Subject: Walking guide robot, 100 a year

Hello,

We run exhibition halls and lend equipment to university labs. We need a full-size humanoid robot that walks on two legs, greets visitors, points the way and hands things over. During the week the same machine serves as a research platform. We expect to take 100 a year.

It should meet a standing adult roughly at eye level, so between 1.5 and 1.85 m tall. With its arms down it must pass an 800 mm doorway. It may weigh at most 70 kg with its battery. Our crew sets it up and moves it with a hoist, so it needs proper lifting points that don't show during opening hours.

The labs ask for 28 driven axes in the body, plus two five-fingered hands. From shoulder to fingertip it should reach at least 700 mm, and each hand must lift 2 kg, also at arm's length. It has to see people and obstacles on all sides, and hear and speak.

It works indoors on level floors. One charge must last an hour. We want to charge it as it stands, and also to change the battery between two tours within ten minutes without touching other wiring. The supply must stay below 60 V DC, so that our own staff may service it.

Visitors stand close by. An emergency stop on the robot and another in the operator's hand must each take the power off every drive within three seconds.

We can pay about €90,000 a robot, with no large sum for tooling up front, as the covers will change with our exhibitions. The labs do their own repairs, so please keep the number of different joint spares low.

Which processes and suppliers you use is up to you.

Kind regards,
Head of visitor technology

**Design reasoning**

## What 70 kg and 28 axes ask of each joint

Six axes a leg, seven an arm and two in the neck make 28. That leaves none for the waist, so the torso is rigid. I size the legs at the full 70 kg, or 687 N. The hip roll axes lie 90 mm off centre. The hand's grip is 645 mm from the shoulder.

| Joint | Worst steady case | Needs, N m | Rated / peak, N m |
|---|---|---|---|
| Hip roll | one leg: 687 × 0.090 | 62 | 65 / 180 |
| Hip pitch | leaning on one straight leg, weight over the toe's edge: 687 × 0.156 | 107 | 100 / 300 |
| Knee | one leg, knee 101 mm ahead: 687 × 0.101 | 69 | 100 / 300 |
| Knee | deep crouch on two legs, thighs level, weight in line with the hips: 343 × 0.285 | 98 | 100 / 300 |
| Ankle pitch | on the toe's edge: 687 × 0.156 | 107 | 48 / 114 |
| Ankle roll | on the sole's edge: 687 × 0.053 | 36 | 38 / 90 |
| Shoulder pitch | 2 kg × 9.81 × 0.645 | 12.7 + arm | 40 / 120 |
| Shoulder roll | the same, sideways | 12.7 + arm | 25 / 60 |
| Elbow | 2 kg × 9.81 × 0.360 | 7.1 + forearm | 25 / 60 |
| Wrist | 2 kg × 9.81 × 0.125 | 2.5 + hand | 6 / 16 |

Hip yaw takes the same size of drive as hip roll. On the toe's edge hip pitch and ankle draw on their peak torque, which they hold only briefly. The ankle's figures hold near mid-travel.

## Where the leg's weight goes

| Choice | Alternative | Why it loses |
|---|---|---|
| Knee drive in the thigh, 145 mm above the knee, with crank and rod | drive on the knee's axis | its bearing, gears and motor weigh 1.61 kg; at the knee they add 1.61 × (0.285² − 0.140²) = 0.10 kg m² to each swinging leg |
| Two ankle drives in the shin, sharing both axes | the same drive, one on each axis | 60 N m peak in pitch against the 107 needed |
| Four sizes of our own drive for 20 joints | a drive fitted to each joint | more spares, shorter batches |
| Printed covers | moulded covers | the 26 nylon covers alone would need 26 tools for 100 sets a year |

The price and the wish for no tooling decide the last two.

## One drive, four sizes

Each drive has a frameless motor and a two-stage planetary reducer whose input stage stands inside the rotor. The largest is 110 mm across and 80 long behind its mounting face. Its motor gives 13 N m at peak, and 13 × 25 = 325 N m before losses covers the 300. A crossed roller bearing carries the output. Two encoders read rotor and output, and the driver board lies on a heat-conducting pad at the rear.

Size A serves hip pitch and knee, B shoulder pitch, C ankles and arms, and D hip roll and yaw. The six forearm and wrist actuators, two neck servos and both hands are bought whole.

I leave out brakes, which would lengthen and add cost to 20 drives. The price is that the robot sinks without power, and is started on its hoist. Among visitors that won't do: the twelve leg drives need spring-applied brakes that lock the crouch before the contactor opens, at the cost of weight, length and a second version of size C. The hips must grow for them, as the pitch drive already fills its fork and the yaw drive swings close under the deck. The arms drop too when the contactor opens: the controller must lower them within the 2 s, and the blow of a raised arm in a sudden power loss must be worked out before release, as it may call for brakes there as well. A step cut short can still end in a fall, so while it walks a barrier keeps visitors 2.5 m from its path: falling over its toes with straight legs and an arm raised, it reaches 1,302 + 770 + 157 = 2,229 mm, and a stumble adds to that.

## Holding the hip and the knee at both sides

The pitch drive stands in a fork: its output on the inner cheek, a trunnion and ball bearing in the outer.

Knee crank and shin lugs form a parallelogram with 45 mm levers, so the ratio stays 1:1 over 135°. At both ends the rod's lever falls to 45 × cos 67.5° = 17.2 mm, and the peak puts 300 / 0.0172 = 17.4 kN in the rod. On an overhung crank that would tilt the drive's bearing with 17.4 kN × 31 mm = 540 N m. So a second web holds the pin's far end and runs in a needle bearing in the inner thigh frame. The crank's 20 × 15 mm bush bears 17,400 / 300 = 58 MPa.

## Two rods for one ankle

The cranks are 40 mm long, and the rods meet a bar 38 mm ahead of the ankle. Moving together they pitch the foot; against each other they roll it. A rod's lever on its crank never falls below 26 mm, so it carries at most 60 / 0.026 = 2.3 kN. A bridge on the shin holds a needle bearing for each crank close to the rod's plane, which spares the drive's bearing the tilt.

## The shoulder as a fork

The arm hangs on a fork round the roll drive, with the drive's bearing behind and a ball bearing in front, 68.5 mm apart. The pitch drive's peak becomes a couple of 120 / 0.0685 = 1.75 kN. The twist drive below has only its own bearing. I estimate that a blocked hanging arm loads it to about its static rating.

## Materials and processes for 100 sets

| Pieces | Material | Process and what it asks |
|---|---|---|
| Pelvis, deck, leg and arm frames | 7075-T6 | milled; bearing seats bored in one set-up |
| Torso sides, beam, arm tube | 6061-T6 | milled or turned |
| Knee and ankle cranks, knee axle, pins | 42CrMo4 | milled or turned; bush journals ground |
| Drive housings, flanges | 7075-T6 | turned, then drilled |
| Equipment tray | 5052-H32, 3 mm | laser-cut, two bends |
| Chest shield | 5052-H32, 1.5 mm | pressed in one stroke |
| Back panel | ABS | vacuum-formed over a raised tool |
| Other covers | PA12 | powder-printed, painted; walls mostly 2 to 2.5 mm |
| Visor window | black resin | printed |
| Soles | natural rubber | cut from sheet |

Milling from stock and printing need no moulds, so for most covers a changed exhibition costs a new print. The chest shield and the back panel would each need a new tool.

## Supply, stop and leads

Fourteen cells give 14 × 4.2 = 58.8 V when full. At an estimated 700 W mean, 780 Wh last 1.1 h. Every outlet of the power board has its own fuse. The stop button on the back and a wireless receiver work a safety relay. The robot crouches, and after 2 s a contactor cuts all drives.

The leads of hip pitch, knee and ankle cross the hip in a 20 mm sleeved loop that bows to the rear; the ankle's then pass ahead of the knee's axis. The arm's leads roll in bights round the shoulder and the tube. Clips and grips keep the pull off the plugs.

A lidar hangs dome down between the helmet's open pillars, with a depth camera behind the brow. A microphone and loudspeaker bar lies in the chest.

## Building and opening it

Drives, feet, shins and thighs are built on the bench. The torso frame takes the electronics first, then the hip drives, legs, neck, shoulders, covers and arms. The battery goes in through its own door at the rear. To change it, four cover screws and two yoke screws come out, one plug is pulled, and the pack slides out to the rear. The hip leads lie in troughs below its way.

Two bosses on the shoulder beam take M8 eye bolts, which come out for opening hours.

## Check against the brief

| Target | Verdict |
|---|---|
| Walks on level floors | to be tested: the drives cover standing on one leg |
| Visitors close by | missed: with no leg brakes the robot sinks when its power goes, and with no fixed stops it can crush a hand; while it walks, visitors must stay behind the barrier in any case, which the buyer has yet to be asked about |
| 1.5 to 1.85 m tall | met: 1,657 mm |
| 800 mm doorway | met: 678 mm over the elbow caps, arms down |
| 70 kg | to be tested: my estimate of the pieces is about 62 kg, without the leg brakes |
| Hoist, hidden lifting points | met once eyes and spreader are added: two removable M8 eyes, 172 mm apart, each carry at least 95 kg up to 45° (DIN 580), against 70 kg in all; a 400 mm spreader keeps the slings off the head, which must face ahead |
| 28 axes, five-fingered hands | met: 2 × 6 + 2 × 7 + 2 = 28, and four fingers and a thumb on each hand |
| 700 mm reach | met: about 770 mm |
| 2 kg a hand | within peak torque; held straight out sideways, load and arm use about all of the roll drive's rated 25 N m, so holding time is to be tested, and whether the arm's force limit lets that load through |
| Sight all round, hearing, speech | fitted; the pillars' shadows are to be tested |
| One hour | to be tested: 1.1 h by estimate, without what the leg brakes draw to stay open |
| Charging as it stands | missed: the socket is in the back, but with no brakes the robot hangs on its hoist meanwhile; with the leg brakes it must first pass a push test |
| Battery change in ten minutes | to be tested: six screws, one plug, and the robot must first be put on its hoist |
| Below 60 V | missed: 58.8 V when full, which leaves 1.2 V for what braking drives feed back; a brake resistor on the drives' side of the contactor must take it up, sized by braking tests on a full battery and with the contactor open |
| Stop within three seconds | to be tested once the operator's stop sender is added: relay set to 2 s |
| €90,000, little tooling | not costed: quotes for the pieces and both tools must be added up before release; served by four drive sizes, milling from stock and printed covers; chest shield and back panel each need a tool |
| Few joint spares | met: four drive sizes, one wrist actuator, one neck servo; size A has a different rear cap at the hip, and the leg brakes add a second version of size C |

Weak spots I can't accept: no brakes; no hard stops, so the controller alone keeps the limbs apart. A hand can be crushed there: leg and arm joints need fixed stops. The arms' force limit doesn't depend on that controller: each arm drive's own board caps its current, at a value that pressing tests must set. The stops must leave room for the hand, which may cost travel, except at hip roll and yaw: standing on one foot rolls that hip in by 90 mm at the foot, the feet are 72 mm apart, and so the barrier must keep hands from between the legs.

Weak spots still open: hip roll close to its rating on one leg, where its heat must be tested; the ankle close to its peak on the toe's edge, 107 of 114 N m, which a step exceeds at 1.07 times the weight, so the gait must keep the load further back or the drive must grow; and the twist drive's bearing at a blocked arm, which needs a lower cap on the shoulder's current or a larger bearing.

The model that follows doesn't yet have the leg brakes, the fixed stops, the brake resistor, the lifting eyes and spreader or the operator's stop sender. The robot isn't released without them, nor before the arms' caps are set.

design.py (build123d, millimetres) builds the pieces and their assembly, and ends with product, the parts list, where each made piece names the folder of its shop programs. Its other words: bodies: what moves as one, the first standing still; joins: how the copies of a body hold; joints: a tree, each at 0 in the pose drawn; flexible: thin and springy; loops: pins that close a linkage; couples: gears, screws, belts and cables; cables: drawn only; order: each copy with the way it comes from, and how far; show: about six seconds of the product at work; yearly: how many are made in a year; spec: the ratings, loads, sizes and flows of such a product; drives: what moves each axis; tools: tool points with their payload; balances: it walks, flies, swims or balances; tolerances: datums, sizes and fits that matter, by piece. Part 1 of 6:

FILE: design.py
"""Full-size bipedal humanoid robot: 28 body axes and two five-fingered hands.

It faces -y, and its left side is +x. A piece is drawn in the frame of its link, as it lies on the left side
with the legs straight and the arms hanging; a link's origin lies on the axis that carries it.
"""

import math
from bisect import bisect
from collections import defaultdict
from contextlib import contextmanager
from dataclasses import dataclass
from functools import cache
from itertools import accumulate

from build123d import *


X, Y, Z = Vector(1, 0, 0), Vector(0, 1, 0), Vector(0, 0, 1)

# ---------------------------------------------------------------- skeleton and pose
LEG_X, HIP_DROP, THIGH, SHIN, ANKLE_Z = 90, 110, 285, 345, 60
THIGH_LEAN, SHIN_LEAN = 21, 17
HIP_Z = ANKLE_Z + SHIN * math.cos(math.radians(SHIN_LEAN)) + THIGH * math.cos(math.radians(THIGH_LEAN)) + HIP_DROP
SHOULDER_X, SHOULDER_Z = 290, 1268
UPPER_ARM, ELBOW_AHEAD, FOREARM, CUFF, WRIST = 285, 20, 125, 110, 20
NECK_Z, NECK = 1384, 56
ARM_POSE = {1: (-43, 68, 39, -43, -84, -26, 0), -1: (-57, 25, -73, -112, -8, -26, 8)}  # from shoulder pitch to wrist pitch
FINGER_POSE = {1: (12, 14, 18, 22), -1: (6, 6, 6, 6)}
THUMB_POSE = {1: (5, 20), -1: (60, 10)}
HEAD_TURN = 45

# ---------------------------------------------------------------- screws and fits
PITCH = {2: 0.4, 2.5: 0.45, 3: 0.5, 4: 0.7, 5: 0.8, 6: 1, 8: 1.25, 10: 1.5}
CLEARANCE = {2: 2.4, 2.5: 2.9, 3: 3.4, 4: 4.5, 5: 5.5, 6: 6.6}
COUNTERBORE = {2: 4.2, 2.5: 5, 3: 6, 4: 7.5, 5: 9, 6: 11}
CAP_HEAD = {2: 3.8, 2.5: 4.5, 3: 5.5, 4: 7, 5: 8.5, 6: 10}
KEY = {2: 1.5, 2.5: 2, 3: 2.5, 4: 3, 5: 4, 6: 5}
SUNK_HEAD = 2.24  # ISO 10642, in diameters
PLAY, TIGHT, LEAD_IN = 0.04, 0.03, 0.4  # off a pilot, onto a pressed shaft, chamfer at either
LOOSE = 0.2  # off a large spigot that only guides
NIP = 0.1  # a seat is so much shorter than the ring that is clamped on it
END_PLAY = 0.05  # at each thrust face
RELIEF = 0.3  # under a face that must not bear
FRAME_PIN, DOWEL_DEEP = 4, 6.5  # the dowels that locate the frames, and how far they are pressed in
SEAT = 0.01  # a ball or needle bearing's ring is so tight on its shaft
SLIP = 0.02  # off the seat of a crossed roller bearing (g6), whose thin rings are clamped by their faces and bear no interference
RUN = 0.024  # off a ground journal in a wrapped bush (f7, as ISO 3547 asks)
TRUNNION_TIGHT = 0.08  # onto the spigot that is pressed into the thin mouth of a housing
SEAM, BELLY_SEAM = 0.3, 1  # between two covers, and between the two under the chest, which the frame's width sets
COVER_WALL, SHELL_WALL, PILOT_HOLE = 2, 2.5, 2.3


# ---------------------------------------------------------------- joint drives
@dataclass(frozen=True)
class Drive:
    """One size of joint drive. Its axis is z, its mounting face z = 0, and its output looks up."""

    size: str
    d: float
    bore: float  # for the reducer and the stator
    gear: float  # length of the reducer's output stage
    nose: float  # length of its input stage, which stands inside the rotor
    motor: float  # length of the stator over its windings
    air_gap: float  # diameter
    shaft: float  # bore of the crossed roller bearing
    bearing: float  # its outside
    wide: float  # its width
    collar: float  # on the output flange, where the seal runs
    seal: float
    spigot: float  # on the housing
    case_circle: float
    case_screw: float
    plate: float  # thickness of the link under the housing
    pilot: float  # on the output flange
    out_circle: float
    out_screw: float
    carrier_screw: float
    pin: float  # the carrier's planet pins
    key: float  # the dowels that key the ring gear
    stages: tuple  # input and output stage, with three planets each: module, teeth of the sun, teeth of the ring
    rated: float
    peak: float

    @property
    def ratio(self):
        return round(math.prod(1 + teeth / sun for _, sun, teeth in self.stages), 2)

    @property
    def rings(self):
        """The pitch radii of the two ring gears."""
        return [module * teeth / 2 for module, _, teeth in self.stages]

    @property
    def suns(self):
        return [module * sun / 2 for module, sun, _ in self.stages]

    @property
    def length(self):
        return SHIELD + BOARD_ROOM + CAP - self.shield_z

    @property
    def out(self):
        return self.plate + 1

    @property
    def rim(self):
        """The radius of the end shield, and of the socket's mouth."""
        return self.bore / 2 + 0.5

    @property
    def gear_z(self):
        return ROLLER_Z - self.wide

    @property
    def nose_z(self):
        return self.gear_z - self.gear - self.nose

    @property
    def lip_z(self):
        """Where the rotor's wave spring is seated."""
        return self.nose_z + ROTOR_BEARING[2] + SPRING_ROOM

    @property
    def stator_z(self):
        return self.gear_z - self.gear - 1

    @property
    def shield_z(self):
        return self.stator_z - self.motor - 1

    @property
    def tail_z(self):
        return self.shield_z - 2

    @property
    def board_z(self):
        return self.shield_z - SHIELD - PAD_GAP

    @property
    def socket_z(self):
        return self.board_z - BOARD - SOCKET_HIGH / 2

    @property
    def posts(self):
        return circle(self.bore - 10, 3, 60)

    @property
    def keys(self):
        return circle(self.case_circle, 3, 0)

    @property
    def pins(self):
        return circle(self.rings[1] + self.suns[1], 3, 0)

    @property
    def shield_screws(self):
        """The faces of their heads, just under the housing's skin."""
        return [Plane((*polar(self.d / 2 - 0.1, a), self.shield_z - SHIELD / 2), Z, (*polar(1, a), 0)) for a in SHIELD_SCREWS]

    @property
    def carrier_screws(self):
        return circle(self.out_circle, 3, 60)

    @property
    def carrier_seat(self):
        """The height of those screws' heads."""
        return self.gear_z + CARRIER_SCREW_LONG - 1.5 * self.carrier_screw


ROLLER_Z, SPIGOT_HIGH, PILOT_HIGH, SEAL_WIDE = -1, 5, 2.5, 4
KEY_DEEP, GEAR_THREAD, CARRIER_SCREW_LONG, PLANET_PIN_LONG = 3.5, 10, 16, 5.5
SHIELD, BOARD, BOARD_ROOM, CAP, TRUNNION_CAP = 5, 1.6, 8, 2, 3.6
GAP_PAD, PAD_GAP, ENCODER_ROOM, POST = 1, 0.8, 30, (6, 8)  # the pad is squeezed by a fifth; a post's foot and shoulder
SHIELD_SCREWS, SHIELD_THREAD = (35, 145, 270), 6.5  # degrees from the socket, uneven so that the shield fits one way; depth under the heads
CAP_SPIGOT, TRUNNION_SPIGOT = 2.5, 5
SOCKET_WIDE, SOCKET_HIGH, SOCKET_LONG, SOCKET_DEEP, SOCKET_DRILL, PLUG_PROUD = 15, 5.2, 11, 5, 1.9, 9  # XT30PW(2+2)-M and its plug
SOCKET_POWER, SOCKET_CAN, SOCKET_LEGS = [(-8.5, 4.3), (-8.5, -0.7)], [(-8, -5), (-10, -5)], [(-3.5, 5.5), (-3.5, -5.5)]  # its pins, from its mouth
DOWEL, SUN_SHANK, SPINDLE, ROTOR_SEAT, ROTOR_WALL = 3, 6, 2.5, 12, 4
SPINDLE_WAY, GEAR_MOUTH = SPINDLE + 0.4, 3
MAGNET, MOTOR_RING = (4, 2), 20
ROTOR_BEARING = (10, 19, 5)  # 6800, clearance C3
ROTOR_SPRING, SPRING_ROOM = (14.8, 18.8, 0.25), 1.6  # wave spring for a 19 bore: 3 high when free, 53 N as fitted
HIP_BEARING, HIP_BEARING_SEAT = (25, 37, 7), 37  # 6805 in hip and shoulder: pressed on its trunnion, it floats in 37 H7
DRIVE_A = Drive("A", d=110, bore=105, gear=25, nose=15, motor=29, air_gap=76, shaft=70, bearing=86, wide=8, collar=74, seal=80, spigot=83, case_circle=96,
                case_screw=5, plate=9, pilot=40, out_circle=56, out_screw=6, carrier_screw=6, pin=8, key=4,
                stages=((0.7, 18, 72), (1, 18, 72)), rated=100, peak=300)
DRIVE_B = Drive("B", d=86, bore=81, gear=20, nose=12.5, motor=22, air_gap=56, shaft=50, bearing=66, wide=8, collar=54, seal=60, spigot=63, case_circle=74,
                case_screw=4, plate=8, pilot=25, out_circle=39, out_screw=5, carrier_screw=4, pin=6, key=3,
                stages=((0.5, 18, 72), (0.8, 18, 72)), rated=40, peak=120)
DRIVE_C = Drive("C", d=62, bore=58, gear=18, nose=11.5, motor=20, air_gap=39, shaft=35, bearing=47, wide=8, collar=37, seal=43, spigot=45, case_circle=53,
                case_screw=3, plate=6, pilot=15, out_circle=26, out_screw=4, carrier_screw=3, pin=5, key=2.5,
                stages=((0.4, 16, 62), (0.5, 13, 83)), rated=25, peak=60)
# Hip roll and yaw. The bearing (RB5013: C0 20.9 kN, 670 N m) bears twice the tilt of the pitch drive's peak and the body's weight.
DRIVE_D = Drive("D", d=100, bore=95, gear=18, nose=13.5, motor=24, air_gap=68, shaft=50, bearing=80, wide=13, collar=57, seal=67, spigot=72, case_circle=88,
                case_screw=4, plate=8, pilot=25, out_circle=39, out_screw=6, carrier_screw=5, pin=7, key=4,
                stages=((0.7, 15, 57), (1, 15, 63)), rated=65, peak=180)
DRIVE_SIZES = (DRIVE_A, DRIVE_B, DRIVE_C, DRIVE_D)
ACTUATOR_D, ACTUATOR_LONG, ACTUATOR_CASE_CIRCLE, ACTUATOR_OUT_CIRCLE, ACTUATOR_SOCKET = 44, 42, 28, 20, -32  # bought, for forearm and wrist
ACTUATOR_PILOT, ACTUATOR_PIN = 10, 2.5  # on its output
ACTUATOR_PORT, ACTUATOR_PLUG = 6, 5  # each of its socket's two ports is so wide, and an angled plug stands so far out
SERVO_WIDE, SERVO_LONG, SERVO_HIGH, SERVO_NOSE, HORN_CIRCLE = 28.5, 46.5, 36, 11.25, 16
SERVO_HOLES = [(x, y) for x in (-30, -14) for y in (-8, 8)]

# ---------------------------------------------------------------- hip
HIP_ROLL_FACE = Plane((0, 70, 0), Z, -Y)
HIP_YAW_FACE = Plane((0, 0, -35), X, -Z)
HIP_PITCH_FACE = Plane((-35, 0, 0), -Z, -X)
BRACKET_BACK, BRACKET_HALF, BRACKET_TOP, BRACKET_WALL = (51, 61), 53.5, 29, 3
FORK_TOP, FORK_IN, FORK_OUT, FORK_HALF = (-54, -44), (-56, -45), (46, 56), 30
FORK_SCREWS, FORK_DOWELS = (-22, 0, 22), (-11, 11)
FORK_ARCH = [(-44, -60), (-44, -55), (0, -44, 150), (44, -55), (44, -60)]
HIP_COVER_SCREW = (55, -22)
HIP_COVER = [(-42, -56.5, 56.5, -57, 140, (6, 2.2), 0), (0, -57, 57, -58, 140, (6, 2.2), 0), (27, -56.5, 56.5, -57, 140, (6, 2.2), 0),
             (39, -54, 54, -55, 140, (6, 2.2), 0), (46, -46, 46, -49, 140, (6, 2.2), 0), (53, -33, 33, -38, 140, (6, 2.2), 0)]
HIP_RING = (15, 9)  # radii
HIP_RIBS, HIP_RIB = (33, 40, 47), (3.5, -26, 22)  # down each front corner; their width and their ends

# ---------------------------------------------------------------- thigh and knee
DRUM_Z, THIGH_HALF, THIGH_SPLIT, THIGH_BOLT_WELL = -140, 44, 8, 8
KNEE_FACE = Plane((17, 0, DRUM_Z), Z, -X)
KNEE_PLAY = 0.15  # at each thrust washer: the stack between the two frames scatters by 0.19
KNEE_EAR, KNEE_EAR_D, KNEE_AXLE = 26 + KNEE_PLAY, 54, 22
KNEE_BEARING, KNEE_SEAT, KNEE_WASHER = (20, 37, 18), 36.98, (22.2, 42, 1)  # NA4904-2RS (C0 22 kN) in 37 N7
KNEE_BOW = 10  # the ankle's leads pass so far ahead of the axis, and so reach when the knee is straight
KNEE_HUB, KNEE_HUB_HIGH, KNEE_HUB_HOLE = 46, 2, 12  # the floor of a bearing's seat
KNEE_CRANK, KNEE_CRANK_UP = 45, 67.5  # its angle above straight ahead with the knee straight
CRANK_X, ROD_X, CHEEK_X, CRANK_D, CRANK_END, ROD_EYE, ROD_BIG_EYE = (-1, 7), (-16.5, -1.5), (-25.5, -17), 74, 28, 25, 35
KNEE_PIN, CRANK_PIN, CRANK_STUB, CRANK_PIN_LONG = 14, 20, 18, 24
KNEE_BUSH, CRANK_BUSH = (KNEE_PIN, 16, 12), (CRANK_PIN, 23, 15)  # ISO 3547; at peak torque they bear 52 and 58 MPa
CRANK_BRIDGE = [(-18, -20.5, 6), (-18, 20.5, 6), (-30, 20.5, 5), (-36, 0, 20), (-30, -20.5, 5)]
CRANK_DOWEL, CRANK_DOWEL_DEEP, CHEEK_WELL = (-28, 0), 5.5, 7.5
ROD_HOLLOW = [(20, -20), (5.5, -56, 40), (5.5, -114, 20), (20, -134)]  # clears the crank's bridge and the knee's axle
THIGH_BOLTS = [(-24, -70), (24, -70), (18, -204), (2, -209)]
THIGH_DOWELS = [(-10, -70), (12, -213)]
THIGH_COVER_SCREWS = [(-51, DRUM_Z - 16), (-51, DRUM_Z + 16)]
LOOP_KNOT, LOOP_END, LOOP_SCREWS = (100, 14, 30), (70, 0, -34), [(-16, -61), (-27, -61)]  # where the hip's cable loop comes to the thigh
LOOP_BOW = (106, 70, -10)  # it bows to the rear, and so reaches round the hip when the leg swings in
GRIP_LONG, GRIP_SLIT, GRIP_EARS, GRIP_SCREW = 12, 3, 10, 17.5  # its clamp
CLIP_WALL, CLIP_REACH = 1.5, 5  # of a cable clip, and from its screw to its cables
THIGH_CLIP, LEG_CLIP, ARM_CLIP, HIP_CLIP, DECK_CLIP = (3, -246), (-14, 936), (52, 1111), (40, 905), (60, 90.5)  # their screws
THIGH_VENT = (-41, -12, -206, -200)
THIGH_NECK = 32  # so slim that the hip's front edge finds room in it when the leg is raised
THIGH_EDGE = [(THIGH_NECK, -30), (THIGH_NECK, -72, 24), (59, -108, 50), (59, -170, 58), (27, -194, 12), (27, -THIGH), (-27, -THIGH),
              (-33, -240, 60), (-59, -176, 60), (-59, -111, 50), (-THIGH_NECK, -84, 14), (-THIGH_NECK, -30)]
THIGH_COVER = [(-33, -56), (-33, -83.6, 13), (-60, -110.6, 51), (-60, -176, 61), (-58, -226), (-60.5, -226), (-66, -172, 120),
               (-64, -110, 54), (-35.5, -82, 11), (-35.5, -56)]

# ---------------------------------------------------------------- shin, ankle and foot
SHIN_LUG, SHIN_HALF, SHIN_FRONT, SHIN_BACK, ANKLE_CHEEK = (17, 25), 36, -28, 18, (14.5 + END_PLAY, 22.5)
ANKLE_DRIVES = (-119, -183)
ANKLE_FACES = [Plane((0, -22, z), way, -Y) for z, way in zip(ANKLE_DRIVES, (Z, -Z))]
ANKLE_CRANK, ANKLE_CRANK_UP, BAR_AHEAD, BAR_HALF, BAR_D = 40, 18, 38, 30, 12  # in all of the ankle's range a crank stays within 50 degrees of level
ANKLE_BEARING, ANKLE_SEAT = (12, 24, 14), 23.98  # NA4901-2RS (C0 8 kN) in 24 N7
BRIDGE_Y, BRIDGE_WIDE, BRIDGE_BOSS, BRIDGE_FLOOR, BRIDGE_EYE, BRIDGE_WELL = (-48, -37), 14, 31, 2, 18, 5.8
BRIDGE_SCREWS, BRIDGE_DOWELS, BRIDGE_PIN = [(0, z) for z in (-79, -151, -223)], [(0, -88), (0, -214)], 6
SHIN_SCOOP, SHIN_SCOOP_Y = [(-17, 0), (-17, -24, 9), (0, -68, 7), (17, -24, 9), (17, 0)], -17
SHIN_CLIP = Plane((30.5, -4, -81), -Y, (38, 0, 11))  # on the flank
BALL_BORE, BALL_D, BALL_WIDE, ROD_END_EYE, ROD_END_LONG = 8, 13, 8, 24, 42  # ISO 12240-4, series E, size 8
ROD_START, ANKLE_ROD_D, CRANK_BALL_AHEAD = 28, 11, 47
BALL_WASHER = (4.3, 9.6, 1.5)  # as slim as the stud's shoulder, so that a rod end tilts through the ankle's roll
CROSS_HALF, CROSS_LONG, CROSS_HIGH, ROLL_PIN, PITCH_PIN = 13.5, 19, 10, 8, 12
PITCH_BUSH, ROLL_BUSH, BUSH_FLANGE = (PITCH_PIN, 14, 9, 20), (ROLL_PIN, 10, 9.5, 15), 1  # ISO 3547
ROLL_PIN_HEAD, ROLL_PIN_NOSE, PIN_THREAD, CROSS_SCREWS = 9, (7.5, 8), 7, [(-9.5, 0), (9.5, 0)]
CLEVIS_HALF, CLEVIS_BACK, CLEVIS_GAP = 10, 30 - END_PLAY, CROSS_LONG + BUSH_FLANGE + END_PLAY
SOLE, FOOT_PLATE = 6, 8
FOOT_TOP = -ANKLE_Z + SOLE + FOOT_PLATE
FOOT_EDGE = [(-38, 74, 30), (-41, 0, 200), (-54, -100, 100), (-44, -156, 38), (44, -156, 38), (54, -100, 100), (41, 0, 200), (38, 74, 30)]
CLEVIS_SCREWS, CLEVIS_DOWELS = [(0, -42), (0, -12), (0, 12), (0, 34)], [(0, -28), (0, 23)]
SHOE_SCREWS = [(-26, -96), (26, -96), (0, 56)]
SHOE = [(FOOT_TOP, -54, 54, -158, 76, (2.7, 2.7), -85), (-38, -52, 52, -153, 74, (2.7, 2.7), -80), (-30, -46, 46, -130, 70, (2.7, 2.6), -62),
        (-24, -38, 38, -100, 64, (2.7, 2.5), -42), (-20, -28, 28, -74, 56, (2.7, 2.5), -26)]
TOE_RIBS = (-24, -12, 0, 12, 24)  # degrees

# ---------------------------------------------------------------- torso
DECK_Z, DECK_THICK, DECK_FLOOR = HIP_Z + 66, 12, 4
DECK_TOP = DECK_Z + DECK_THICK
DECK_HALF, DECK_POCKETS = 120, [(-64, 22), (0, 54), (64, 22)]  # each pocket's middle and its rear end
FRAME_X, FRAME_Y, FRAME_TOP, BEAM, BEAM_HALF = (106, 116), (-46, 62), 1336, 12, 34
PELVIS_Y, PELVIS_SCREWS, PELVIS_DOWELS = (62, 86), (-102, -62, -28, 28, 62, 102), (-44, 44)
PELVIS_RIM = 6  # all round each roll drive
FRAME_FEET, FRAME_DOWELS, FRAME_HEADS = (-34, 6, 54), (-14, 26), (-20, 20)
SHOULDER_FACE = Plane((172, 0, SHOULDER_Z), -Z, X)
SHOULDER_FLANGE, SHOULDER_CIRCLE, SHOULDER_TUBE = 116, 105, (88, 94)
TORSO_BACK, TORSO_TOP, PANEL_HALF = 120, 1366, 98
TORSO = [(826, -124, 124, -84, TORSO_BACK, 5, 0), (860, -128, 128, -97, TORSO_BACK, (5, 4.6), 0), (905, -130, 130, -108, TORSO_BACK, (5, 3.8), 0),
         (1000, -135, 135, -120, TORSO_BACK, (5, 3.1), 0), (1085, -146, 146, -126, TORSO_BACK, (5, 2.9), 0), (1180, -151, 151, -128, TORSO_BACK, (5, 2.9), 0),
         (1262, -151, 151, -121, TORSO_BACK, (5, 3), 0), (1315, -146, 146, -101, 106, (4.6, 3.2), 0), (1333, -142, 142, -89, 95, (4.4, 3.3), 0),
         (1348, -136, 136, -76, 82, (4.2, 3.4), 0), (TORSO_TOP, -120, 120, -53, 58, (4, 3.6), 0)]
LID_LAND, MOUTH_LAND, BIB_LAND = (1.6, 2.4), (0.6, 2), (3.6, 4.6)  # the rims of lid, shells and bib are cut upright, so far outside the top row
SHOULDER_BOSS = [(104, -72, 72, 1180, 1354, 2.3, 1270), (150, -65, 65, 1198, 1343, 2.2, 1270), (180, -53, 53, 1215, 1324, 2, 1270),
                 (189, -45, 45, 1223, 1314, 2, 1270)]
PANEL_Y, PANEL_FACE = TORSO_BACK - SHELL_WALL, TORSO_BACK + 0.15  # the formed sheet's free side runs up to so much thicker
WAIST_Z = 1052  # the seam between the upper and lower shells
BAY_HALF, BAY_Y, BAY_Z = 152, (8, 112), (894, 1048)
CHEST_EDGE = [(-56, 903, 24), (56, 903, 24), (124, 1130, 300), (133, 1240, 300), (112, 1390), (-112, 1390), (-133, 1240, 300), (-124, 1130, 300)]
CHEST_RIM = [(-65, 889, 32), (65, 889, 32), (136, 1126, 200), (128, 1200), (-128, 1200), (-136, 1126, 200)]
RIM_END = 1174  # the rim ends blunt
BELLY_VENTS, BELLY_VENT = [(87 + 6 * k, 940 + 20 * k) for k in range(4)], (18, 40, 4)  # beside the rim; a slot's length, slant and width
BIB_EDGE, BIB_BORDER = [(-85, 1206, 54), (85, 1206, 54), (108, 1390), (-108, 1390)], 14
NECKLINE = [(-76, 1390), (-48, 1353, 36), (48, 1353, 36), (76, 1390)]
CHEST_LAP, CHEST_SHEET, BOND, BIB, RIM_HIGH = 10, 1.5, 0.2, 3.5, 2.5  # the shield is bonded over the edges of its surround, and the bib onto the shield
BUTTONS, BUTTON_Z, BUTTON_Y, BUTTON_D, BUTTON_SEAT = (-48, 0, 48), 1298, -107, 19, 35
SLOT_HALF, SLOT_FLOOR, SPEAKER_SLOT_Z, LIGHT_Z = 38, -119, 1224, 1208
SHELL_SCREWS = {"lower": (872, 1020), "upper": (1085, 1180)}
SHELL_SCREW_Y = 36
LOOP_Z, LOOP_D, ARM_CABLE_Z = 872, 20, 1184
DECK_Y, BATTERY, PANEL_FEET = (-52, PANEL_Y - 10), (192, 116, 160), (-24, 24)
BATTERY_Y, BATTERY_PLAY, BATTERY_SOCKET = sum(FRAME_Y) / 2, 0.3, (36, 82, 140)
BATTERY_YOKE_Z, BATTERY_YOKE = 936, (24, 7)
YOKE_BACK = BATTERY_Y + BATTERY[1] / 2 + BATTERY_PLAY + BATTERY_YOKE[1]
DOOR_SEAT = YOKE_BACK + 4  # of the cover's screws, whose tips stay inside the yoke
TRAY_Z, TRAY_THICK, TRAY_FLANGE, TRAY_SCREWS = (1014, 1214), 3, 32, [(22, 1050), (22, 1150)]
TRAY_HEAD, TRAY_WAYS = (94, 1288, 20), [(-79, 1222), (79, 1222)]
POWER_BOARD, POWER_BOARD_HOLES, STANDOFF = (192, 88), [(x, y) for x in (-91, 91) for y in (-39, 39)] + [(0, 0)], 8
POWER_BOARD_AT, POWER_INLETS, POWER_SIGNALS = (0, 1156), [(58, 26), (76, 26)], (0, -38)
LIMB_FUSES = {"hip roll": 20, "hip yaw": 20, "hip pitch": 30, "knee": 30, "ankle": 15, "shoulder": 15, "arm": 20}
# rail, fuse and place of each outlet, and where the converters' outputs come in
POWER_OUTLETS = {"converter": (52, 15, (0, -27)),
                 **{f"{side} {name}": (52, amps, (s * (14 + 12 * k), -27)) for s, side in ((1, "left"), (-1, "right")) for k, (name, amps) in enumerate(LIMB_FUSES.items())},
                 "right wrist": (24, 12, (-68, 35)), "left wrist": (24, 12, (-56, 35)), "neck": (24, 4, (-44, 35)),
                 "motion": (12, 7, (-16, 35)), "stop": (12, 2, (-4, 35)), "fans": (12, 1, (8, 35)), "vision": (12, 5, (32, 35))}
RAIL_INLETS = {24: (-82, 22), 12: (-29, 20)}
UNITS = {"Motion computer": (-1, (-48, 1112), (100, 118, 42)), "Vision computer": (-1, (54, 1112), (88, 104, 38)),
         "Contactor": (1, (67, 1066), (44, 50, 46)), "Converter 24 V": (1, (-58, 1066), (72, 58, 32)), "Converter 12 V": (1, (12, 1066), (64, 58, 24)),
         "Safety relay": (1, (-34, 1252), (64, 44, 26)), "Stop receiver": (1, (36, 1252), (50, 44, 22))}  # side of the tray, place and size
UNIT_EAR = 6
FANS, FAN_SIZE, FAN_HOLES, FAN_HOLE = (1096, 1160), (60, 15), [(-25, -25), (25, 25)], 4.3  # the standard 60 mm frame, with holes on a 50 square
STOP_Z, STOP_D, CHARGE_Z, PANEL_POSTS = 1218, 22, 1044, [(-36, 1206), (36, 1206), (-29, 1026), (29, 1026)]
DOOR_HALF, DOOR_TOP, DOOR_POSTS = 117, 1012, (-80, 80)  # the battery's cover, wider than its yoke
DOOR_FRONT = 101  # under the bulges its seam runs across the wall, not along it
EYES, EYE_BOSS = (-86, 86), 20  # for eye bolts DIN 580 M8, which are taken out for a show
IMU_Y, IMU_HOLES = -64, (-20, 20)

# ---------------------------------------------------------------- neck and head
NECK_FACE = Plane((0, 0, NECK_Z), -Y, Z)
NOD_FACE = Plane((19, 0, NECK), Z, X)
COLLAR = [(39.5, TORSO_TOP - 5), (42, TORSO_TOP - 5), (42, TORSO_TOP), (51, TORSO_TOP), (50, 1376), (42, 1387), (36, 1397), (33, 1397), (39.5, 1385)]
COLLAR_SCREWS = [(-57, 0), (57, 0)]
NECK_LOOP = (24, 17, 1300)  # the nodding servo's lead hangs through the beam in a loop, which pays out as the head turns
HEAD = [(-14, -54, 54, -92, 60, 2.4, 0), (5, -62, 62, -105, 68, 2.4, 0), (45, -75, 75, -118, 84, (2.4, 2.6), 0), (100, -83, 83, -122, 100, (2.4, 2.7), 0),
        (145, -82, 82, -116, 101, (2.3, 2.6), 0), (175, -70, 70, -99, 86, (2.2, 2.4), 0), (198, -50, 50, -70, 62, 2.1, 0), (211, -30, 30, -41, 37, 2, 0),
        (217, -10, 10, -12, 13, 2, 0)]
HEAD_WALL, HEAD_FLOOR, HEAD_CEILING, CROWN_Y = 3.5, (23, 28), (125, 129), -25
FACE_EDGE = [(-28, -6, 28), (28, -6, 28), (59, 56, 120), (64, 178, 46), (-64, 178, 46), (-59, 56, 120)]
FACE_RIM = 6
SIDE_WINDOW = [(-84, 30, 16), (14, 30, 60), (72, 123, 22), (-30, 123, 80)]
SIDE_RIDGE = [(-82, 36), (-58, 166, 52), (62, 146, 14), (62, 112)]
BACK_WINDOW = [(-50, 30, 24), (50, 30, 24), (58, 123, 22), (-58, 123, 22)]
HEAD_SCREWS = [(x, y) for x in (-12, 12) for y in (-25, 25)]
LIDAR_HOLES, CAMERA_Y, CAMERA_HOLES = [(-27, 12), (27, -12)], -78, (-22.5, 22.5)
CAMERA_SLOT = (-46, 46, HEAD_CEILING[1] + 3, HEAD_CEILING[1] + 24, 8)
LIDAR_DOME, HEAD_WAYS = 46, [(49, 33), (56, 53)]
CROWN_SCREWS = [(-44, 10), (44, 10)]

# ---------------------------------------------------------------- arm
STALK_D, STALK_END, STALK_FLANGE, YOKE_X, YOKE_HALF = 29, 27, (52, 10), (-68, -41), 23.5
STALK_ROOT = SHOULDER_FACE.origin.X + DRIVE_B.out - SHOULDER_X
YOKE_CHEEK, YOKE_SLIT, YOKE_SEAT = (-38, -33), 1, -14
YOKE_SCREWS = [(x, z) for x in (-61, -48) for z in (-18, 18)]
YOKE_CLIPS, BRACKET_CLIP, ELBOW_CLIP, FOREARM_CLIP = [(-62, 22), (-51, 22)], (-14.5, -15.5), (0, -236), (26, -56)  # their screws
STALK_BORE, STALK_KEY, KEY_SEAT = 10, (8, 7, 22), 4  # DIN 6885
KEYWAY = (STALK_KEY[0] + PLAY, STALK_END / 2 + 3.3)
ROLL_LOOP = (33.2, -9, 361)  # radius, middle and bight of the leads that roll on the roll drive's housing
ROLL_FACE = Plane((0, 31.5, 0), -X, Y)
TWIST_FACE = Plane((0, 0, -52), X, Z)
ELBOW_FACE = Plane((24, -ELBOW_AHEAD, -UPPER_ARM), Z, X)
# The slack of the wrist's lead lies in the forearm, and pays out round the drive as the elbow bends
ELBOW_BIGHT = {1: [(-14, 34, -14), (-25, 20, -32), (0, 6, -38), (16, 14, -36)], -1: [(-10, 36, -10), (-5, 36, -30)]}
ELBOW_RIB, FOREARM_RIB = 12, 22  # the inner faces of the two blades, above and below the elbow's drive
EAR = 7  # a link's thickness on the output of a size C drive
ARM_PLATE, ARM_HALF, ARM_FILLET, ARM_COVER_SCREWS = (-45, -36), ROLL_FACE.origin.Y + DRIVE_C.out + EAR, 4.5, [(-9, -49), (9, -49)]
ARM_CHEEK_D, ARM_CHEEK_SCREWS, ARM_CHEEK_DOWELS = 46, (-7, 7), (-14.5, 14.5)
ARM_TAB = [(13, -53.5, 4), (19, ARM_PLATE[0])]  # under each ear, for a cover's screws
TIE_Z, TIE = -98, (3.6, 1)  # the cable tie round the arm's tube
TUBE_D, TUBE_BORE, TUBE_END, PLUG = 69, 64, -215, 16
ARM_CAP, ARM_CAP_HALF, ARM_GAP = 80, 53, 39
UPPER_COVER = [(-250, -43, 43, -43, 43, 2), (-190, -44, 44, -44, 44, 2), (-120, -45, 45, -46, 46, 2.1), (-60, -43, 43, -50, 50, 2.9),
               (-25, -40, 40, -50, 50, 3.4), (2, -35, 35, -49, 49, 3.4)]
UPPER_WINDOW = [(-70, -68), (-26, -68, 10), (-16, -40, 20), (10, -6, 10), (70, -6), (70, 60), (-70, 60)]
UPPER_HEM = [(-60, -178), (-14, -186, 70), (60, -264), (-60, -264)]
SEAM_SCREWS, UPPER_CREASE = [(-39.5, -140), (39.5, -140)], (-92, -90.8)
ELBOW_COVER = [(-272, -35, 35, -36, 24, 3.4), (-245, -37, 37, -37, 33, 2.4), (-215, -39, 39, -39, 39, 2), (-155, -39, 39, -39, 39, 2)]
ELBOW_COVER_SCREWS = [(0, TUBE_END + 24), (0, TUBE_END + 42)]
ELBOW_CAP, ELBOW_CAP_HALF, ELBOW_GAP = 76, 49, 40
FOREARM_COVER = [(-124, -41, 41, -21, 61, 2), (-95, -44, 44, -24, 64, 2.2), (-60, -46, 46, -27, 62, 2.5), (-28, -46, 46, -29, 50, 3),
                 (0, -45, 45, -29, 33, 3.6)]
FOREARM_WINDOW = [(-60, -66), (-14, -58, 10), (16, -14, 10), (80, -14), (80, 60), (-60, 60)]
FOREARM_SEAM_SCREWS = [(45, -29), (58.5, -72)]
FOREARM_WELLS = [(22, 25), (12, 5)]  # each well breaks out square: from which x on, and which way in degrees
FOREARM_LAND = [(-20, -33), (-14, -33), (-8.5, -53.5), (-20, -53.5)]  # takes the feather off the window's edge
FOREARM_FACE = Plane((0, ELBOW_AHEAD, -FOREARM), Y, -Z)
FOREARM_PLATE, FOREARM_COVER_SCREWS = 9, (10, 30)
FLEX_FACE = Plane((13, 0, -36), Y, X)
WRIST_CHEEK, BLOCK_CHEEK, LINK_X, FORK_PLATE = (29, 35), (23, 28.5), (17.5, 22.5), 8
FORK_WEB, WEB_NOTCH = (-73, -62.5), (-24, -2, 3)  # the notch's two sides and its floor
WRIST_CRANK, WRIST_CRANK_UP, WRIST_CRANK_THICK, WRIST_SHANK, PIVOT_SHANK, LINK_EYE = 22, 15, 4, 8, 7, 13
WRIST_BUSH, LINK_BUSH = (8, 10, 6), (6, 8, 5)  # ISO 3547; at peak torque they bear 22 and 38 MPa
CUFF_SCREWS, HAND_COVER_SCREWS = (-8, 8), [(-6, -19), (6, -19)]
CUFF_COVER = [(-138, -39, 39, -27, 27, 5), (-110, -39, 39, -28, 28, 5), (-80, -39, 39, -32, 32, 3.6), (-40, -39, 39, -36, 36, 2.7),
              (0, -40, 40, -40, 40, 2.05)]
CUFF_EAR, CUFF_GAP = 50, 30
WAVE_FACE = Plane((0, -19, -WRIST), Z, -Y)
BLOCK_BACK = 9
BLOCK_CLIP = Plane((-4, WAVE_FACE.origin.Y + ACTUATOR_LONG + BLOCK_BACK, -WRIST), -X, Y)  # holds the hand's lead beside the last axis
HAND_EAR, HAND_FLANGE, HAND_PILOT, HAND_CIRCLE = 6, (-32, -26), 20, 31.5
HAND_COVER = [(-36, -10, 10, -32, -10, 2.6), (-24, -16, 16, -41, -6, 2.6), (0, -17, 17, -40, -6, 2.6), (18, -14, 14, -35, -10, 2.6),
              (30, -8, 8, -31, -14, 2.6)]

# ---------------------------------------------------------------- hand, bought whole
PALM = [(-128, -39, 39, -11, 11, 4), (-105, -41, 41, -15, 14, 3.6), (-75, -37, 37, -19, 18, 3), (-52, -26, 26, -20, 20, 2.3), (HAND_FLANGE[0], -22, 22, -22, 22, 2)]
KNUCKLES = [(-29, -140), (-9.7, -143), (9.7, -141), (29, -138)]
PHALANX, FINGER_TIP, FINGER_WIDE, FINGER_LEVER, FINGER_PIN = 40, 46, 17, 5.5, 2.4
THUMB_ROOT, THUMB_KNUCKLE, THUMB_OUT, THUMB_LONG = (-33, 14, -72), (-17, 0, -4), 35, 78


# ================================================================ sketches and features
def polar(r, degrees):
    return r * math.cos(math.radians(degrees)), r * math.sin(math.radians(degrees))


def circle(d, count=6, first=30):
    """The places on a bolt circle."""
    return [polar(d / 2, first + 360 * k / count) for k in range(count)]


def disc(d, at=(0, 0)):
    return Face(Wire.make_circle(d / 2, Plane((*at, 0))))


def outline(corners):
    """A face through corners (u, v), or (u, v, radius) where one is rounded."""
    points, runs = [Vector(c[0], c[1]) for c in corners], []
    if sum(a.cross(b).Z for a, b in zip(points, points[1:] + points[:1])) < 0:
        return outline(corners[::-1])
    for k, (p, corner) in enumerate(zip(points, corners)):
        if len(corner) < 3 or not corner[2]:
            runs.append([p])
            continue
        back, on = (points[k - 1] - p).normalized(), (points[(k + 1) % len(points)] - p).normalized()
        half, r = math.acos(back.dot(on)) / 2, corner[2]
        runs.append([p + back * (r / math.tan(half)), p + (back + on).normalized() * (r / math.sin(half) - r), p + on * (r / math.tan(half))])
    edges = []
    for run, following in zip(runs, runs[1:] + runs[:1]):
        edges += [Edge.make_three_point_arc(*run)] if len(run) == 3 else []
        edges += [Edge.make_line(run[-1], following[0])] if (following[0] - run[-1]).length > 1e-6 else []
    return Face(Wire(edges))


def grown(corners, by):
    """The corners of an outline that runs so much further out."""
    points, out = [Vector(c[0], c[1]) for c in corners], []
    turn = math.copysign(1, sum(a.cross(b).Z for a, b in zip(points, points[1:] + points[:1])))
    for k, (p, corner) in enumerate(zip(points, corners)):
        a, b = ((v.normalized().cross(Z) * turn) for v in (p - points[k - 1], points[(k + 1) % len(points)] - p))
        q = p + (a + b) * (by / (1 + a.dot(b)))
        out.append((q.X, q.Y, *(r + by * math.copysign(1, a.cross(b).Z * turn) for r in corner[2:])))
    return out


def rect(u0, u1, v0, v1, r=0):
    return outline([(u0, v0, r), (u1, v0, r), (u1, v1, r), (u0, v1, r)])


def both(half):
    """The corners of an outline that is symmetric about its v axis."""
    return [*half, *((-c[0], *c[1:]) for c in reversed(half))]


def lever(a, da, b, db):
    """Two circles and the tangents between them."""
    a, b = Vector(*a), Vector(*b)
    along = (b - a).normalized()
    sine = (da - db) / 2 / (b - a).length
    left, right = (along * sine + Z.cross(along) * (s * math.sqrt(1 - sine**2)) for s in (1, -1))
    return Face(Wire([Edge.make_three_point_arc(a + left * da / 2, a - along * da / 2, a + right * da / 2),
                      Edge.make_line(a + right * da / 2, b + right * db / 2),
                      Edge.make_three_point_arc(b + right * db / 2, b + along * db / 2, b + left * db / 2),
                      Edge.make_line(b + left * db / 2, a + left * da / 2)]))


def hexagon(across):
    return outline(circle(across / math.cos(math.pi / 6), 6, 0))


def across(axis, at):
    """The sketch plane across an axis: (u, v) is (y, z), (x, z) or (x, y)."""
    return {"x": Plane.YZ.offset(at), "y": Plane.XZ.offset(-at), "z": Plane.XY.offset(at)}[axis]


def prism(sketch, axis, start, end):
    return Solid.extrude(across(axis, start) * sketch, {"x": X, "y": Y, "z": Z}[axis] * (end - start))


def pad(sketch, axis, start, end, mode=Mode.ADD):
    extrude(across(axis, start) * sketch, end - start, dir={"x": X, "y": Y, "z": Z}[axis], mode=mode)


def pocket(sketch, axis, start, end):
    pad(sketch, axis, start, end, Mode.SUBTRACT)


def trim(sketch, axis, start=-500, end=500):
    pad(sketch, axis, start, end, Mode.INTERSECT)


def half_section(profile):
    """The face through (r, z), or (r, z, chamfer), that a round piece is revolved from."""
    points, out = [Vector(p[0], 0, p[1]) for p in profile], []
    for k, (p, corner) in enumerate(zip(points, profile)):
        out += [p + (q - p).normalized() * corner[2] for q in (points[k - 1], points[(k + 1) % len(points)])] if len(corner) > 2 else [p]
    return Face(Wire.make_polygon(out))


def turned(profile, on=Plane.XY, mode=Mode.ADD):
    revolve(on * half_section(profile), Axis(on.origin, on.z_dir), mode=mode)


def ring(bore, d, start, end, edge=0):
    turned([(r, z, edge) if edge else (r, z) for r, z in ((bore / 2, start), (d / 2, start), (d / 2, end), (bore / 2, end))])


def looking(way, at):
    """A face that looks along "+x", "-y" and so on. Points on it are given as in a sketch across that axis."""
    return across(way[1], at), {"x": X, "y": Y, "z": Z}[way[1]] * (1 if way[0] == "+" else -1)


def spots(face, points):
    """A location at each point of a face, with z out of the face."""
    plane, out = face if isinstance(face, tuple) else (face, face.z_dir)
    return [Plane(plane.from_local_coords((*p, 0)), plane.x_dir, out).location for p in points]


def behind(plane, depth):
    """The face that lies so far behind a plane and looks the other way."""
    return plane.offset(-depth), -plane.z_dir


def holes(face, points, profile):
    """Holes of the profile (r, depth)."""
    tool = Solid.revolve(half_section([(0, -profile[0][1]), *((r, -deep) for r, deep in profile)]), 360, Axis.Z)
    add([at * tool for at in spots(face, points)], mode=Mode.SUBTRACT)


def drilled(face, points, d, depth):
    holes(face, points, [(d / 2, 0), (d / 2, depth), (0, depth)])


def bored(face, points, d, depth):
    """Holes that fit, with a lead-in."""
    holes(face, points, [(d / 2 + LEAD_IN, 0), (d / 2, LEAD_IN), (d / 2, depth), (0, depth)])


def reamed(face, points, d, depth, lead_in=True):
    """Blind holes for pins, with a lead-in and the drill's end."""
    r, mouth = d / 2 - 0.1, [(d / 2 + LEAD_IN, 0), (d / 2, LEAD_IN)] if lead_in else [(d / 2, 0)]
    holes(face, points, [*mouth, (d / 2, depth), (r, depth), (r, depth + 0.7), (0, depth + 0.7 + 0.364 * r)])


def tapped(face, points, m, depth):
    """Blind threads, with the tap drill's hole beyond them."""
    r, end = (m - PITCH[m]) / 2, depth + 2 * PITCH[m]
    holes(face, points, [(m / 2, 0), (m / 2, depth), (r, depth), (r, end), (0, end + 0.364 * r)])


def counterbored(face, points, m, depth, head=None):
    head = head or m
    holes(face, points, [(COUNTERBORE[m] / 2, 0), (COUNTERBORE[m] / 2, head), (CLEARANCE[m] / 2, head), (CLEARANCE[m] / 2, depth), (0, depth)])


def countersunk(face, points, m, depth):
    top, r = SUNK_HEAD * m / 2, CLEARANCE[m] / 2
    holes(face, points, [(top, 0), (r, top - r), (r, depth), (0, depth)])


def screw_wells(face, points, d=3.4, head=6.6, grip=3, reach=60):
    """In a cover: the head's seat lies on the face, at the foot of a well."""
    holes(face, points, [(head / 2, -reach), (head / 2, 0), (d / 2, 0), (d / 2, grip + 0.5), (0, grip + 0.5)])


def case_seat(drive, face):
    """Where a link holds a drive's housing: the bore for its spigot, and six screws."""
    bored(behind(face, 0), [(0, 0)], drive.spigot, drive.plate)
    counterbored(face.offset(drive.plate), circle(drive.case_circle), drive.case_screw, drive.plate)


def output_seat(drive, face, thick, pilot=None):
    """Where a link lies on a drive's output: the bore for its pilot, through or so deep, the hole for its dowel, and six screws."""
    bored(behind(face, -drive.out), [(0, 0)], drive.pilot, pilot or thick)
    drilled(face.offset(drive.out + thick), [(drive.out_circle / 2, 0)], DOWEL + 0.3, thick)
    counterbored(face.offset(drive.out + thick), circle(drive.out_circle), drive.out_screw, thick)


def edge_through(part, point):
    return part.edges().sort_by_distance(point)[0]


def mirrored(piece):
    with BuildPart() as part:
        mirror(piece, Plane.YZ)
    return part.part


# ================================================================ sculpted bodies
def section(z, x0, x1, y0, y1, back, front, mid):
    """The outline at height z, widest at y = mid. back, front: 2 is an ellipse, 3 full, 6 nearly square."""
    x, half, edges = (x0 + x1) / 2, (x1 - x0) / 2, []
    for deep, power in ((y1 - mid, back), (y0 - mid, front)):
        turns = [k * math.pi / 400 for k in range(401)]
        rise = [math.sin(t) ** (2 / power) if 0 < k < 400 else 0 for k, t in enumerate(turns)]
        fine = [(x + half * math.copysign(abs(math.cos(t)) ** (2 / power), math.cos(t)), mid + deep * r) for t, r in zip(turns, rise)]
        run = [0, *accumulate(map(math.dist, fine, fine[1:]))]
        marks = [(bisect(run, s := run[-1] * k / 12) - 1, s) for k in range(1, 12)]
        inner = [[a + (b - a) * (s - run[i]) / (run[i + 1] - run[i]) for a, b in zip(fine[i], fine[i + 1])] for i, s in marks]
        ways = [Y * math.copysign(run[-1] / 12, way * deep) for way in (1, -1)]
        edges.append(Edge.make_spline([Vector(*p, z) for p in (fine[0], *inner, fine[-1])], ways, parameters=list(range(13)), scale=False))
    return Wire(edges)


def even(rows):
    """Rows at even steps, on curves that pass through the given ones and never overshoot them."""
    steps = [math.hypot(b[0] - a[0], max(abs(v - u) for u, v in zip(a[1:5], b[1:5]))) for a, b in zip(rows, rows[1:])]
    rates = [[(v - u) / h for u, v in zip(a, b)] for a, b, h in zip(rows, rows[1:], steps)]
    slopes = [rates[0], *([2 * p * q / (p + q) if p * q > 0 else 0 for p, q in zip(a, b)] for a, b in zip(rates, rates[1:])), rates[-1]]
    out, count = [], max(18, round(sum(steps) / 19))
    for i in range(count):
        s, k = i * sum(steps) / (count - 1), 0
        while k < len(steps) - 1 and s > steps[k]:
            s, k = s - steps[k], k + 1
        t, h = s / steps[k], steps[k]
        out.append([(1 + 2 * t) * (1 - t) ** 2 * a + t * (1 - t) ** 2 * h * p + t * t * (3 - 2 * t) * b + t * t * (t - 1) * h * q
                    for a, b, p, q in zip(rows[k], rows[k + 1], slopes[k], slopes[k + 1])])
    return out


def body(rows, wall=0, ends=(0, 0), on=Plane.XY):
    """A smooth solid through rows (z, x0, x1, y0, y1, fullness, widest y), or the one that lies a wall further in.
    ends: how far its first and last row are drawn in; a room that is open at an end runs 1 past it."""
    full = []
    for k, row in enumerate(rows):
        a, b = rows[max(k - 1, 0)], rows[min(k + 1, len(rows) - 1)]
        shift = ends[0] if k == 0 else -ends[1] if k == len(rows) - 1 else 0
        slopes = [(b[i] - a[i]) / (b[0] - a[0]) for i in range(5)]
        sizes = [row[i] + shift * slopes[i] + wall * math.hypot(1, slopes[i]) * (1 if i % 2 else -1) for i in range(1, 5)]
        fullness = row[5] if isinstance(row[5], tuple) else (row[5], row[5])
        full.append((row[0] + shift, *sizes, *fullness, row[6] if len(row) > 6 else (row[3] + row[4]) / 2))
    return Solid.make_loft([on * section(*row) for row in even(full)])


# ================================================================ standard parts
@cache
def make_cap_screw(m, length):
    """ISO 4762."""
    with BuildPart() as part:
        turned([(0, -length), (m / 2, -length, 0.12 * m), (m / 2, 0), (CAP_HEAD[m] / 2, 0), (CAP_HEAD[m] / 2, m, 0.1 * m), (0, m)])
        pocket(hexagon(KEY[m]), "z", 0.45 * m, m)
    return part.part


@cache
def make_set_screw(m, length):
    """ISO 4026."""
    with BuildPart() as part:
        turned([(0, -length), (m / 2, -length, PITCH[m]), (m / 2, 0, 0.1 * m), (0, 0)])
        pocket(hexagon(m / 2), "z", -0.6 * m, 0)
    return part.part


@cache
def make_sunk_screw(m, length):
    """ISO 10642."""
    with BuildPart() as part:
        turned([(0, -length), (m / 2, -length, 0.12 * m), (m / 2, (1 - SUNK_HEAD) * m / 2), (SUNK_HEAD * m / 2, 0), (0, 0)])
        pocket(hexagon(0.65 * m), "z", -0.44 * m, 0)
    return part.part

@cache
def make_button_screw(m, length):
    """ISO 7380."""
    with BuildPart() as part:
        turned([(0, -length), (m / 2, -length, 0.12 * m), (m / 2, 0), (0.95 * m, 0), (0.95 * m, 0.08 * m), (0.86 * m, 0.22 * m), (0.38 * m, 0.55 * m), (0, 0.55 * m)])
        pocket(hexagon(0.6 * m), "z", 0.22 * m, m)
    return part.part


@cache
def make_tapping_screw(d, length):
    with BuildPart() as part:
        turned([(0, -length), (0.1 * d, -length), (d / 2, 0.8 * d - length), (d / 2, 0), (0.95 * d, 0), (0.95 * d, 0.83 * d, 0.33 * d), (0, 0.83 * d)])
        pocket(hexagon(0.7 * d), "z", 0.4 * d, d)
    return part.part


@cache
def make_dowel(d, length):
    """ISO 2338."""
    with BuildPart() as part:
        turned([(0, 0), (d / 2, 0, 0.3), (d / 2, length, 0.3), (0, length)])
    return part.part


@cache
def make_diamond_pin(d, length):
    """The second pin of a pair: its head is relieved along x, where the first one stands."""
    with BuildPart() as part:
        add(make_dowel(d + SEAT, length))
        head = disc(d - PLAY / 2) & outline([(0.36 * d, 0), (0, 0.72 * d), (-0.36 * d, 0), (0, -0.72 * d)])
        pocket(disc(2 * d) - head, "z", length / 2 + 0.5, length)
    return part.part


@cache
def make_nut(m, flats, high):
    with BuildPart() as part:
        pad(hexagon(flats), "z", 0, high)
        pocket(disc(m), "z", 0, high)
    return part.part


@cache
def make_lock_nut(m, flats, high):
    """ISO 10511."""
    with BuildPart() as part:
        add(make_nut(m, flats, 0.8 * m))
        turned([(m / 2, 0.8 * m), (flats / 2 - 0.2, 0.8 * m), (flats / 2 - 0.7, high), (m / 2, high)])
    return part.part


@cache
def make_washer(bore, d, thick):
    with BuildPart() as part:
        ring(bore, d, 0, thick, 0.1)
    return part.part


@cache
def make_cable_clip(wide, high):
    """A half saddle, a little lower than the cables that it grips. Its screw stands at the origin, and its cables run along y."""
    near, far, wall = -CLIP_REACH, -CLIP_REACH - wide, CLIP_WALL
    with BuildPart() as part:
        pad(outline([(4, 0), (4, wall), (near + wall, wall), (near + wall, high + wall, 3), (far - wall, high + wall, 3), (far - wall, 0), (far, 0),
                     (far, high, 1.5), (near, high, 1.5), (near, 0)]), "y", -4.5, 4.5)
        drilled(Plane.XY.offset(wall), [(0, 0)], CLEARANCE[3], wall)
    return part.part


@cache
def make_sleeve(bore, d, wide):
    """A needle bearing or a wrapped bush, as large as it is before it is pressed in."""
    with BuildPart() as part:
        ring(bore, d + TIGHT, 0, wide, 0.15)
    return part.part


@cache
def make_flanged_bush(bore, d, wide, flange):
    """A wrapped bush, as large as it is before it is pressed in. Its flange lies under z = 0, and takes the thrust."""
    with BuildPart() as part:
        turned([(bore / 2, -BUSH_FLANGE, 0.3), (flange / 2, -BUSH_FLANGE), (flange / 2, 0), ((d + TIGHT) / 2, 0), ((d + TIGHT) / 2, wide - BUSH_FLANGE, 0.3),
                (bore / 2, wide - BUSH_FLANGE, 0.3)])
    return part.part


@cache
def make_parallel_key(wide, high, length):
    """DIN 6885 A, along x."""
    with BuildPart() as part:
        pad(lever(((wide - length) / 2, 0), wide + SEAT, ((length - wide) / 2, 0), wide + SEAT), "z", 0, high)
    return part.part


@cache
def make_bearing_inner(bore, d, wide):
    with BuildPart() as part:
        ring(bore, bore + 0.32 * (d - bore), 0, wide)
    return part.part


@cache
def make_bearing_outer(bore, d, wide):
    """The outer ring with its balls and shields."""
    inner, land = (bore + 0.32 * (d - bore) + PLAY) / 2, (d - 0.32 * (d - bore)) / 2
    with BuildPart() as part:
        turned([(inner, 0.3), (land, 0.3), (land, 0), (d / 2, 0), (d / 2, wide), (land, wide), (land, wide - 0.3), (inner, wide - 0.3)])
    return part.part


# ================================================================ joint drive
@cache
def make_drive_housing(drive):
    """A cup with a step for the seal, the crossed roller bearing, the reducer with the stator, and the end shield.
    The link's six screws pass through its front into the ring gear, and so clamp the bearing's outer ring."""
    r, end, seat, step = drive.d / 2, CAP - drive.length + 0.2, drive.bearing / 2, drive.gear_z + NIP
    head, hole = SUNK_HEAD, CLEARANCE[2] / 2
    with BuildPart() as part:
        turned([(r, end, 0.3), (r, 0, 0.6), ((drive.spigot - PLAY) / 2, 0), ((drive.spigot - PLAY) / 2, SPIGOT_HIGH, 0.3),
                (drive.seal / 2, SPIGOT_HIGH, 0.3), (drive.seal / 2, SPIGOT_HIGH - SEAL_WIDE), (drive.seal / 2 - 0.8, SPIGOT_HIGH - SEAL_WIDE),
                (drive.seal / 2 - 0.8, ROLLER_Z), (seat, ROLLER_Z), (seat, step, 0.3), (drive.bore / 2, step), (drive.bore / 2, drive.shield_z, 0.2),
                (drive.rim, drive.shield_z), (drive.rim, end, LEAD_IN)])
        drilled(Plane.XY, circle(drive.case_circle), CLEARANCE[drive.case_screw], -step)
        drilled(Plane.XY, drive.keys, drive.key, -step)
        pocket(rect(r - 6, r + 1, -SOCKET_WIDE / 2 - 0.5, SOCKET_WIDE / 2 + 0.5), "z", end, drive.board_z - 1)
        for face in drive.shield_screws:
            holes(face, [(0, 0)], [(head + 0.5, -0.5), (hole, head - hole), (hole, 3), (0, 3)])
    return part.part


@cache
def make_output_flange(drive):
    """Three screws draw the carrier against the bearing's inner ring, and that against the collar. They also draw in the planet pins, which carry the torque."""
    r, collar, pilot, back = (drive.shaft - SLIP) / 2, drive.collar / 2, (drive.pilot - PLAY) / 2, drive.gear_z + NIP
    face = Plane.XY.offset(drive.out)
    with BuildPart() as part:
        turned([(0, back), (r, back, LEAD_IN), (r, ROLLER_Z), (collar, ROLLER_Z), (collar, drive.out, 0.6), (pilot, drive.out),
                (pilot, drive.out + PILOT_HIGH, LEAD_IN), (0, drive.out + PILOT_HIGH)])
        tapped(face, circle(drive.out_circle), drive.out_screw, 2 * drive.out_screw + 2)
        reamed(face, [(drive.out_circle / 2, 0)], DOWEL, 5)
        counterbored(face, drive.carrier_screws, drive.carrier_screw, drive.out - back, drive.out - drive.carrier_seat)
        reamed(looking("-z", back), drive.pins, drive.pin, PLANET_PIN_LONG + 0.5)
    return part.part


def fit(d, z, size, **more):
    """The limits of a diameter about the z axis, on its size as drawn."""
    return {"at": [-d / 2, 0, z], "size": size, **more}


def drive_limits(drive):
    """Every seat, pilot and clamped length of a drive. The room for the rotor's spring stays within 0.3 of its size."""
    roller, rim, (bore, outside, wide) = ROLLER_Z - drive.wide / 2, drive.shield_z - 2, ROTOR_BEARING
    housing = {"datums": [[1.5 - drive.d / 2, 0, 0], [(drive.spigot - PLAY) / 2, 0, 2]],
               "features": [fit(drive.spigot - PLAY, 2, "js7"), fit(drive.seal, SPIGOT_HIGH - 2, "H8"), fit(drive.bearing, roller, "H6", ra=0.8),
                            fit(drive.bore, drive.stator_z, "H7"), fit(2 * drive.rim, rim, "JS6"),
                            {"at": [0.5 - drive.bearing / 2, 0, ROLLER_Z], "place": 0.03}, {"at": [-drive.case_circle / 2, 0, drive.gear_z + NIP], "place": 0.03},
                            {"at": [0.15 - drive.rim, 0, drive.shield_z], "place": 0.05}]}
    flange = {"datums": [[*polar(drive.out_circle / 2, 120), drive.out], [(drive.shaft - SLIP) / 2, 0, roller]],
              "features": [fit(drive.shaft - SLIP, roller, "js6", ra=0.8), fit(drive.collar, 2, "h9", ra=0.4), fit(drive.pilot - PLAY, drive.out + 1, "js7"),
                           {"at": [0.5 - drive.collar / 2, 0, ROLLER_Z], "place": 0.03}, {"at": [0, 0, drive.gear_z + NIP], "place": 0.03},
                           *({"at": [*at, drive.gear_z + 3], "size": "H7", "position": 0.03} for at in drive.pins)]}
    shield = {"datums": [[0, 2 - drive.rim, drive.shield_z]],
              "features": [fit(2 * drive.rim - TIGHT, rim, "js6"), fit(outside, drive.shield_z + wide / 2, "H6", ra=0.8),
                           {"at": [0.5 - outside / 2, 0, drive.shield_z], "place": 0.05}]}
    shaft = {"datums": [[-0.3 - bore / 2, 0, drive.shield_z + wide]],
             "features": [*(fit(bore + SEAT, z + wide / 2, "h6", ra=0.8) for z in (drive.nose_z, drive.shield_z)),
                          fit(ROTOR_SEAT + TIGHT, drive.nose_z - 3, "js6"), fit(SUN_SHANK, drive.nose_z - 3, "H7"),
                          {"at": [-0.7 - bore / 2, 0, drive.nose_z], "place": 0.05}]}
    return {f"{name} {drive.size}": {"general": "ISO 2768-mK", **limits}
            for name, limits in (("Drive housing", housing), ("End shield", shield), ("Output flange", flange), ("Rotor shaft", shaft))}


@cache
def make_rotor_shaft(drive):
    """Hollow, for the output encoder's spindle. The rotor and the front bearing are pressed against the two sides of its collar."""
    journal, wide, seat = (ROTOR_BEARING[0] + SEAT) / 2, ROTOR_BEARING[2], (ROTOR_SEAT + TIGHT) / 2
    front, rear, collar = drive.nose_z, drive.shield_z + wide, ROTOR_SEAT / 2 + 0.5
    with BuildPart() as part:
        turned([(SUN_SHANK / 2, drive.tail_z), (journal, drive.tail_z, LEAD_IN), (journal, rear), (seat, rear, 0.3), (seat, front - 1), (collar, front - 1),
                (collar, front), (journal, front), (journal, front + wide, LEAD_IN), (SUN_SHANK / 2, front + wide)])
    return part.part


def socket_relief(drive, end=-5.7):
    """The room under the board for the socket's pins."""
    return rect(drive.rim - SOCKET_LONG - 1.5, drive.rim + end, -SOCKET_WIDE / 2 - 0.5, SOCKET_WIDE / 2 + 0.5, 2.5)


@cache
def make_end_shield(drive):
    """Carries the rear rotor bearing and the cap, and cools the driver board through the gap pad.
    It slides into the housing against a ledge, and three screws through the wall hold it there."""
    r, z, seat, room = drive.rim - TIGHT / 2, drive.shield_z, ROTOR_BEARING[1] / 2, ENCODER_ROOM / 2
    back = looking("-z", z - SHIELD)
    with BuildPart() as part:
        turned([(seat - 1, z - 1.2), (room, z - 1.2), (room, z - SHIELD), (r, z - SHIELD, 0.3), (r, z), (room + 2, z), (room + 2, z + 1.5), (seat + 2.5, z + 1.5),
                (seat + 2.5, z + ROTOR_BEARING[2], 0.3), (seat, z + ROTOR_BEARING[2], LEAD_IN), (seat, z), (seat - 1, z)])
        drilled(back, drive.posts, 3, SHIELD)
        drilled(back, [phase_hole(drive)], 7, SHIELD)
        drilled(back, [(drive.rim + u, v) for u, v in SOCKET_LEGS], 2.4, SHIELD)
        pocket(socket_relief(drive), "z", z - SHIELD, z - SHIELD + 2)
        for face in drive.shield_screws:
            tapped(face, [(0, 0)], 2, SHIELD_THREAD)
    return part.part


def phase_hole(drive):
    """Where the motor's three leads pass the end shield and the board."""
    return 0, drive.d / 2 - 7.5


def gap_pad_edge(drive):
    return (disc(drive.bore - 1) - socket_relief(drive, 5)).face()
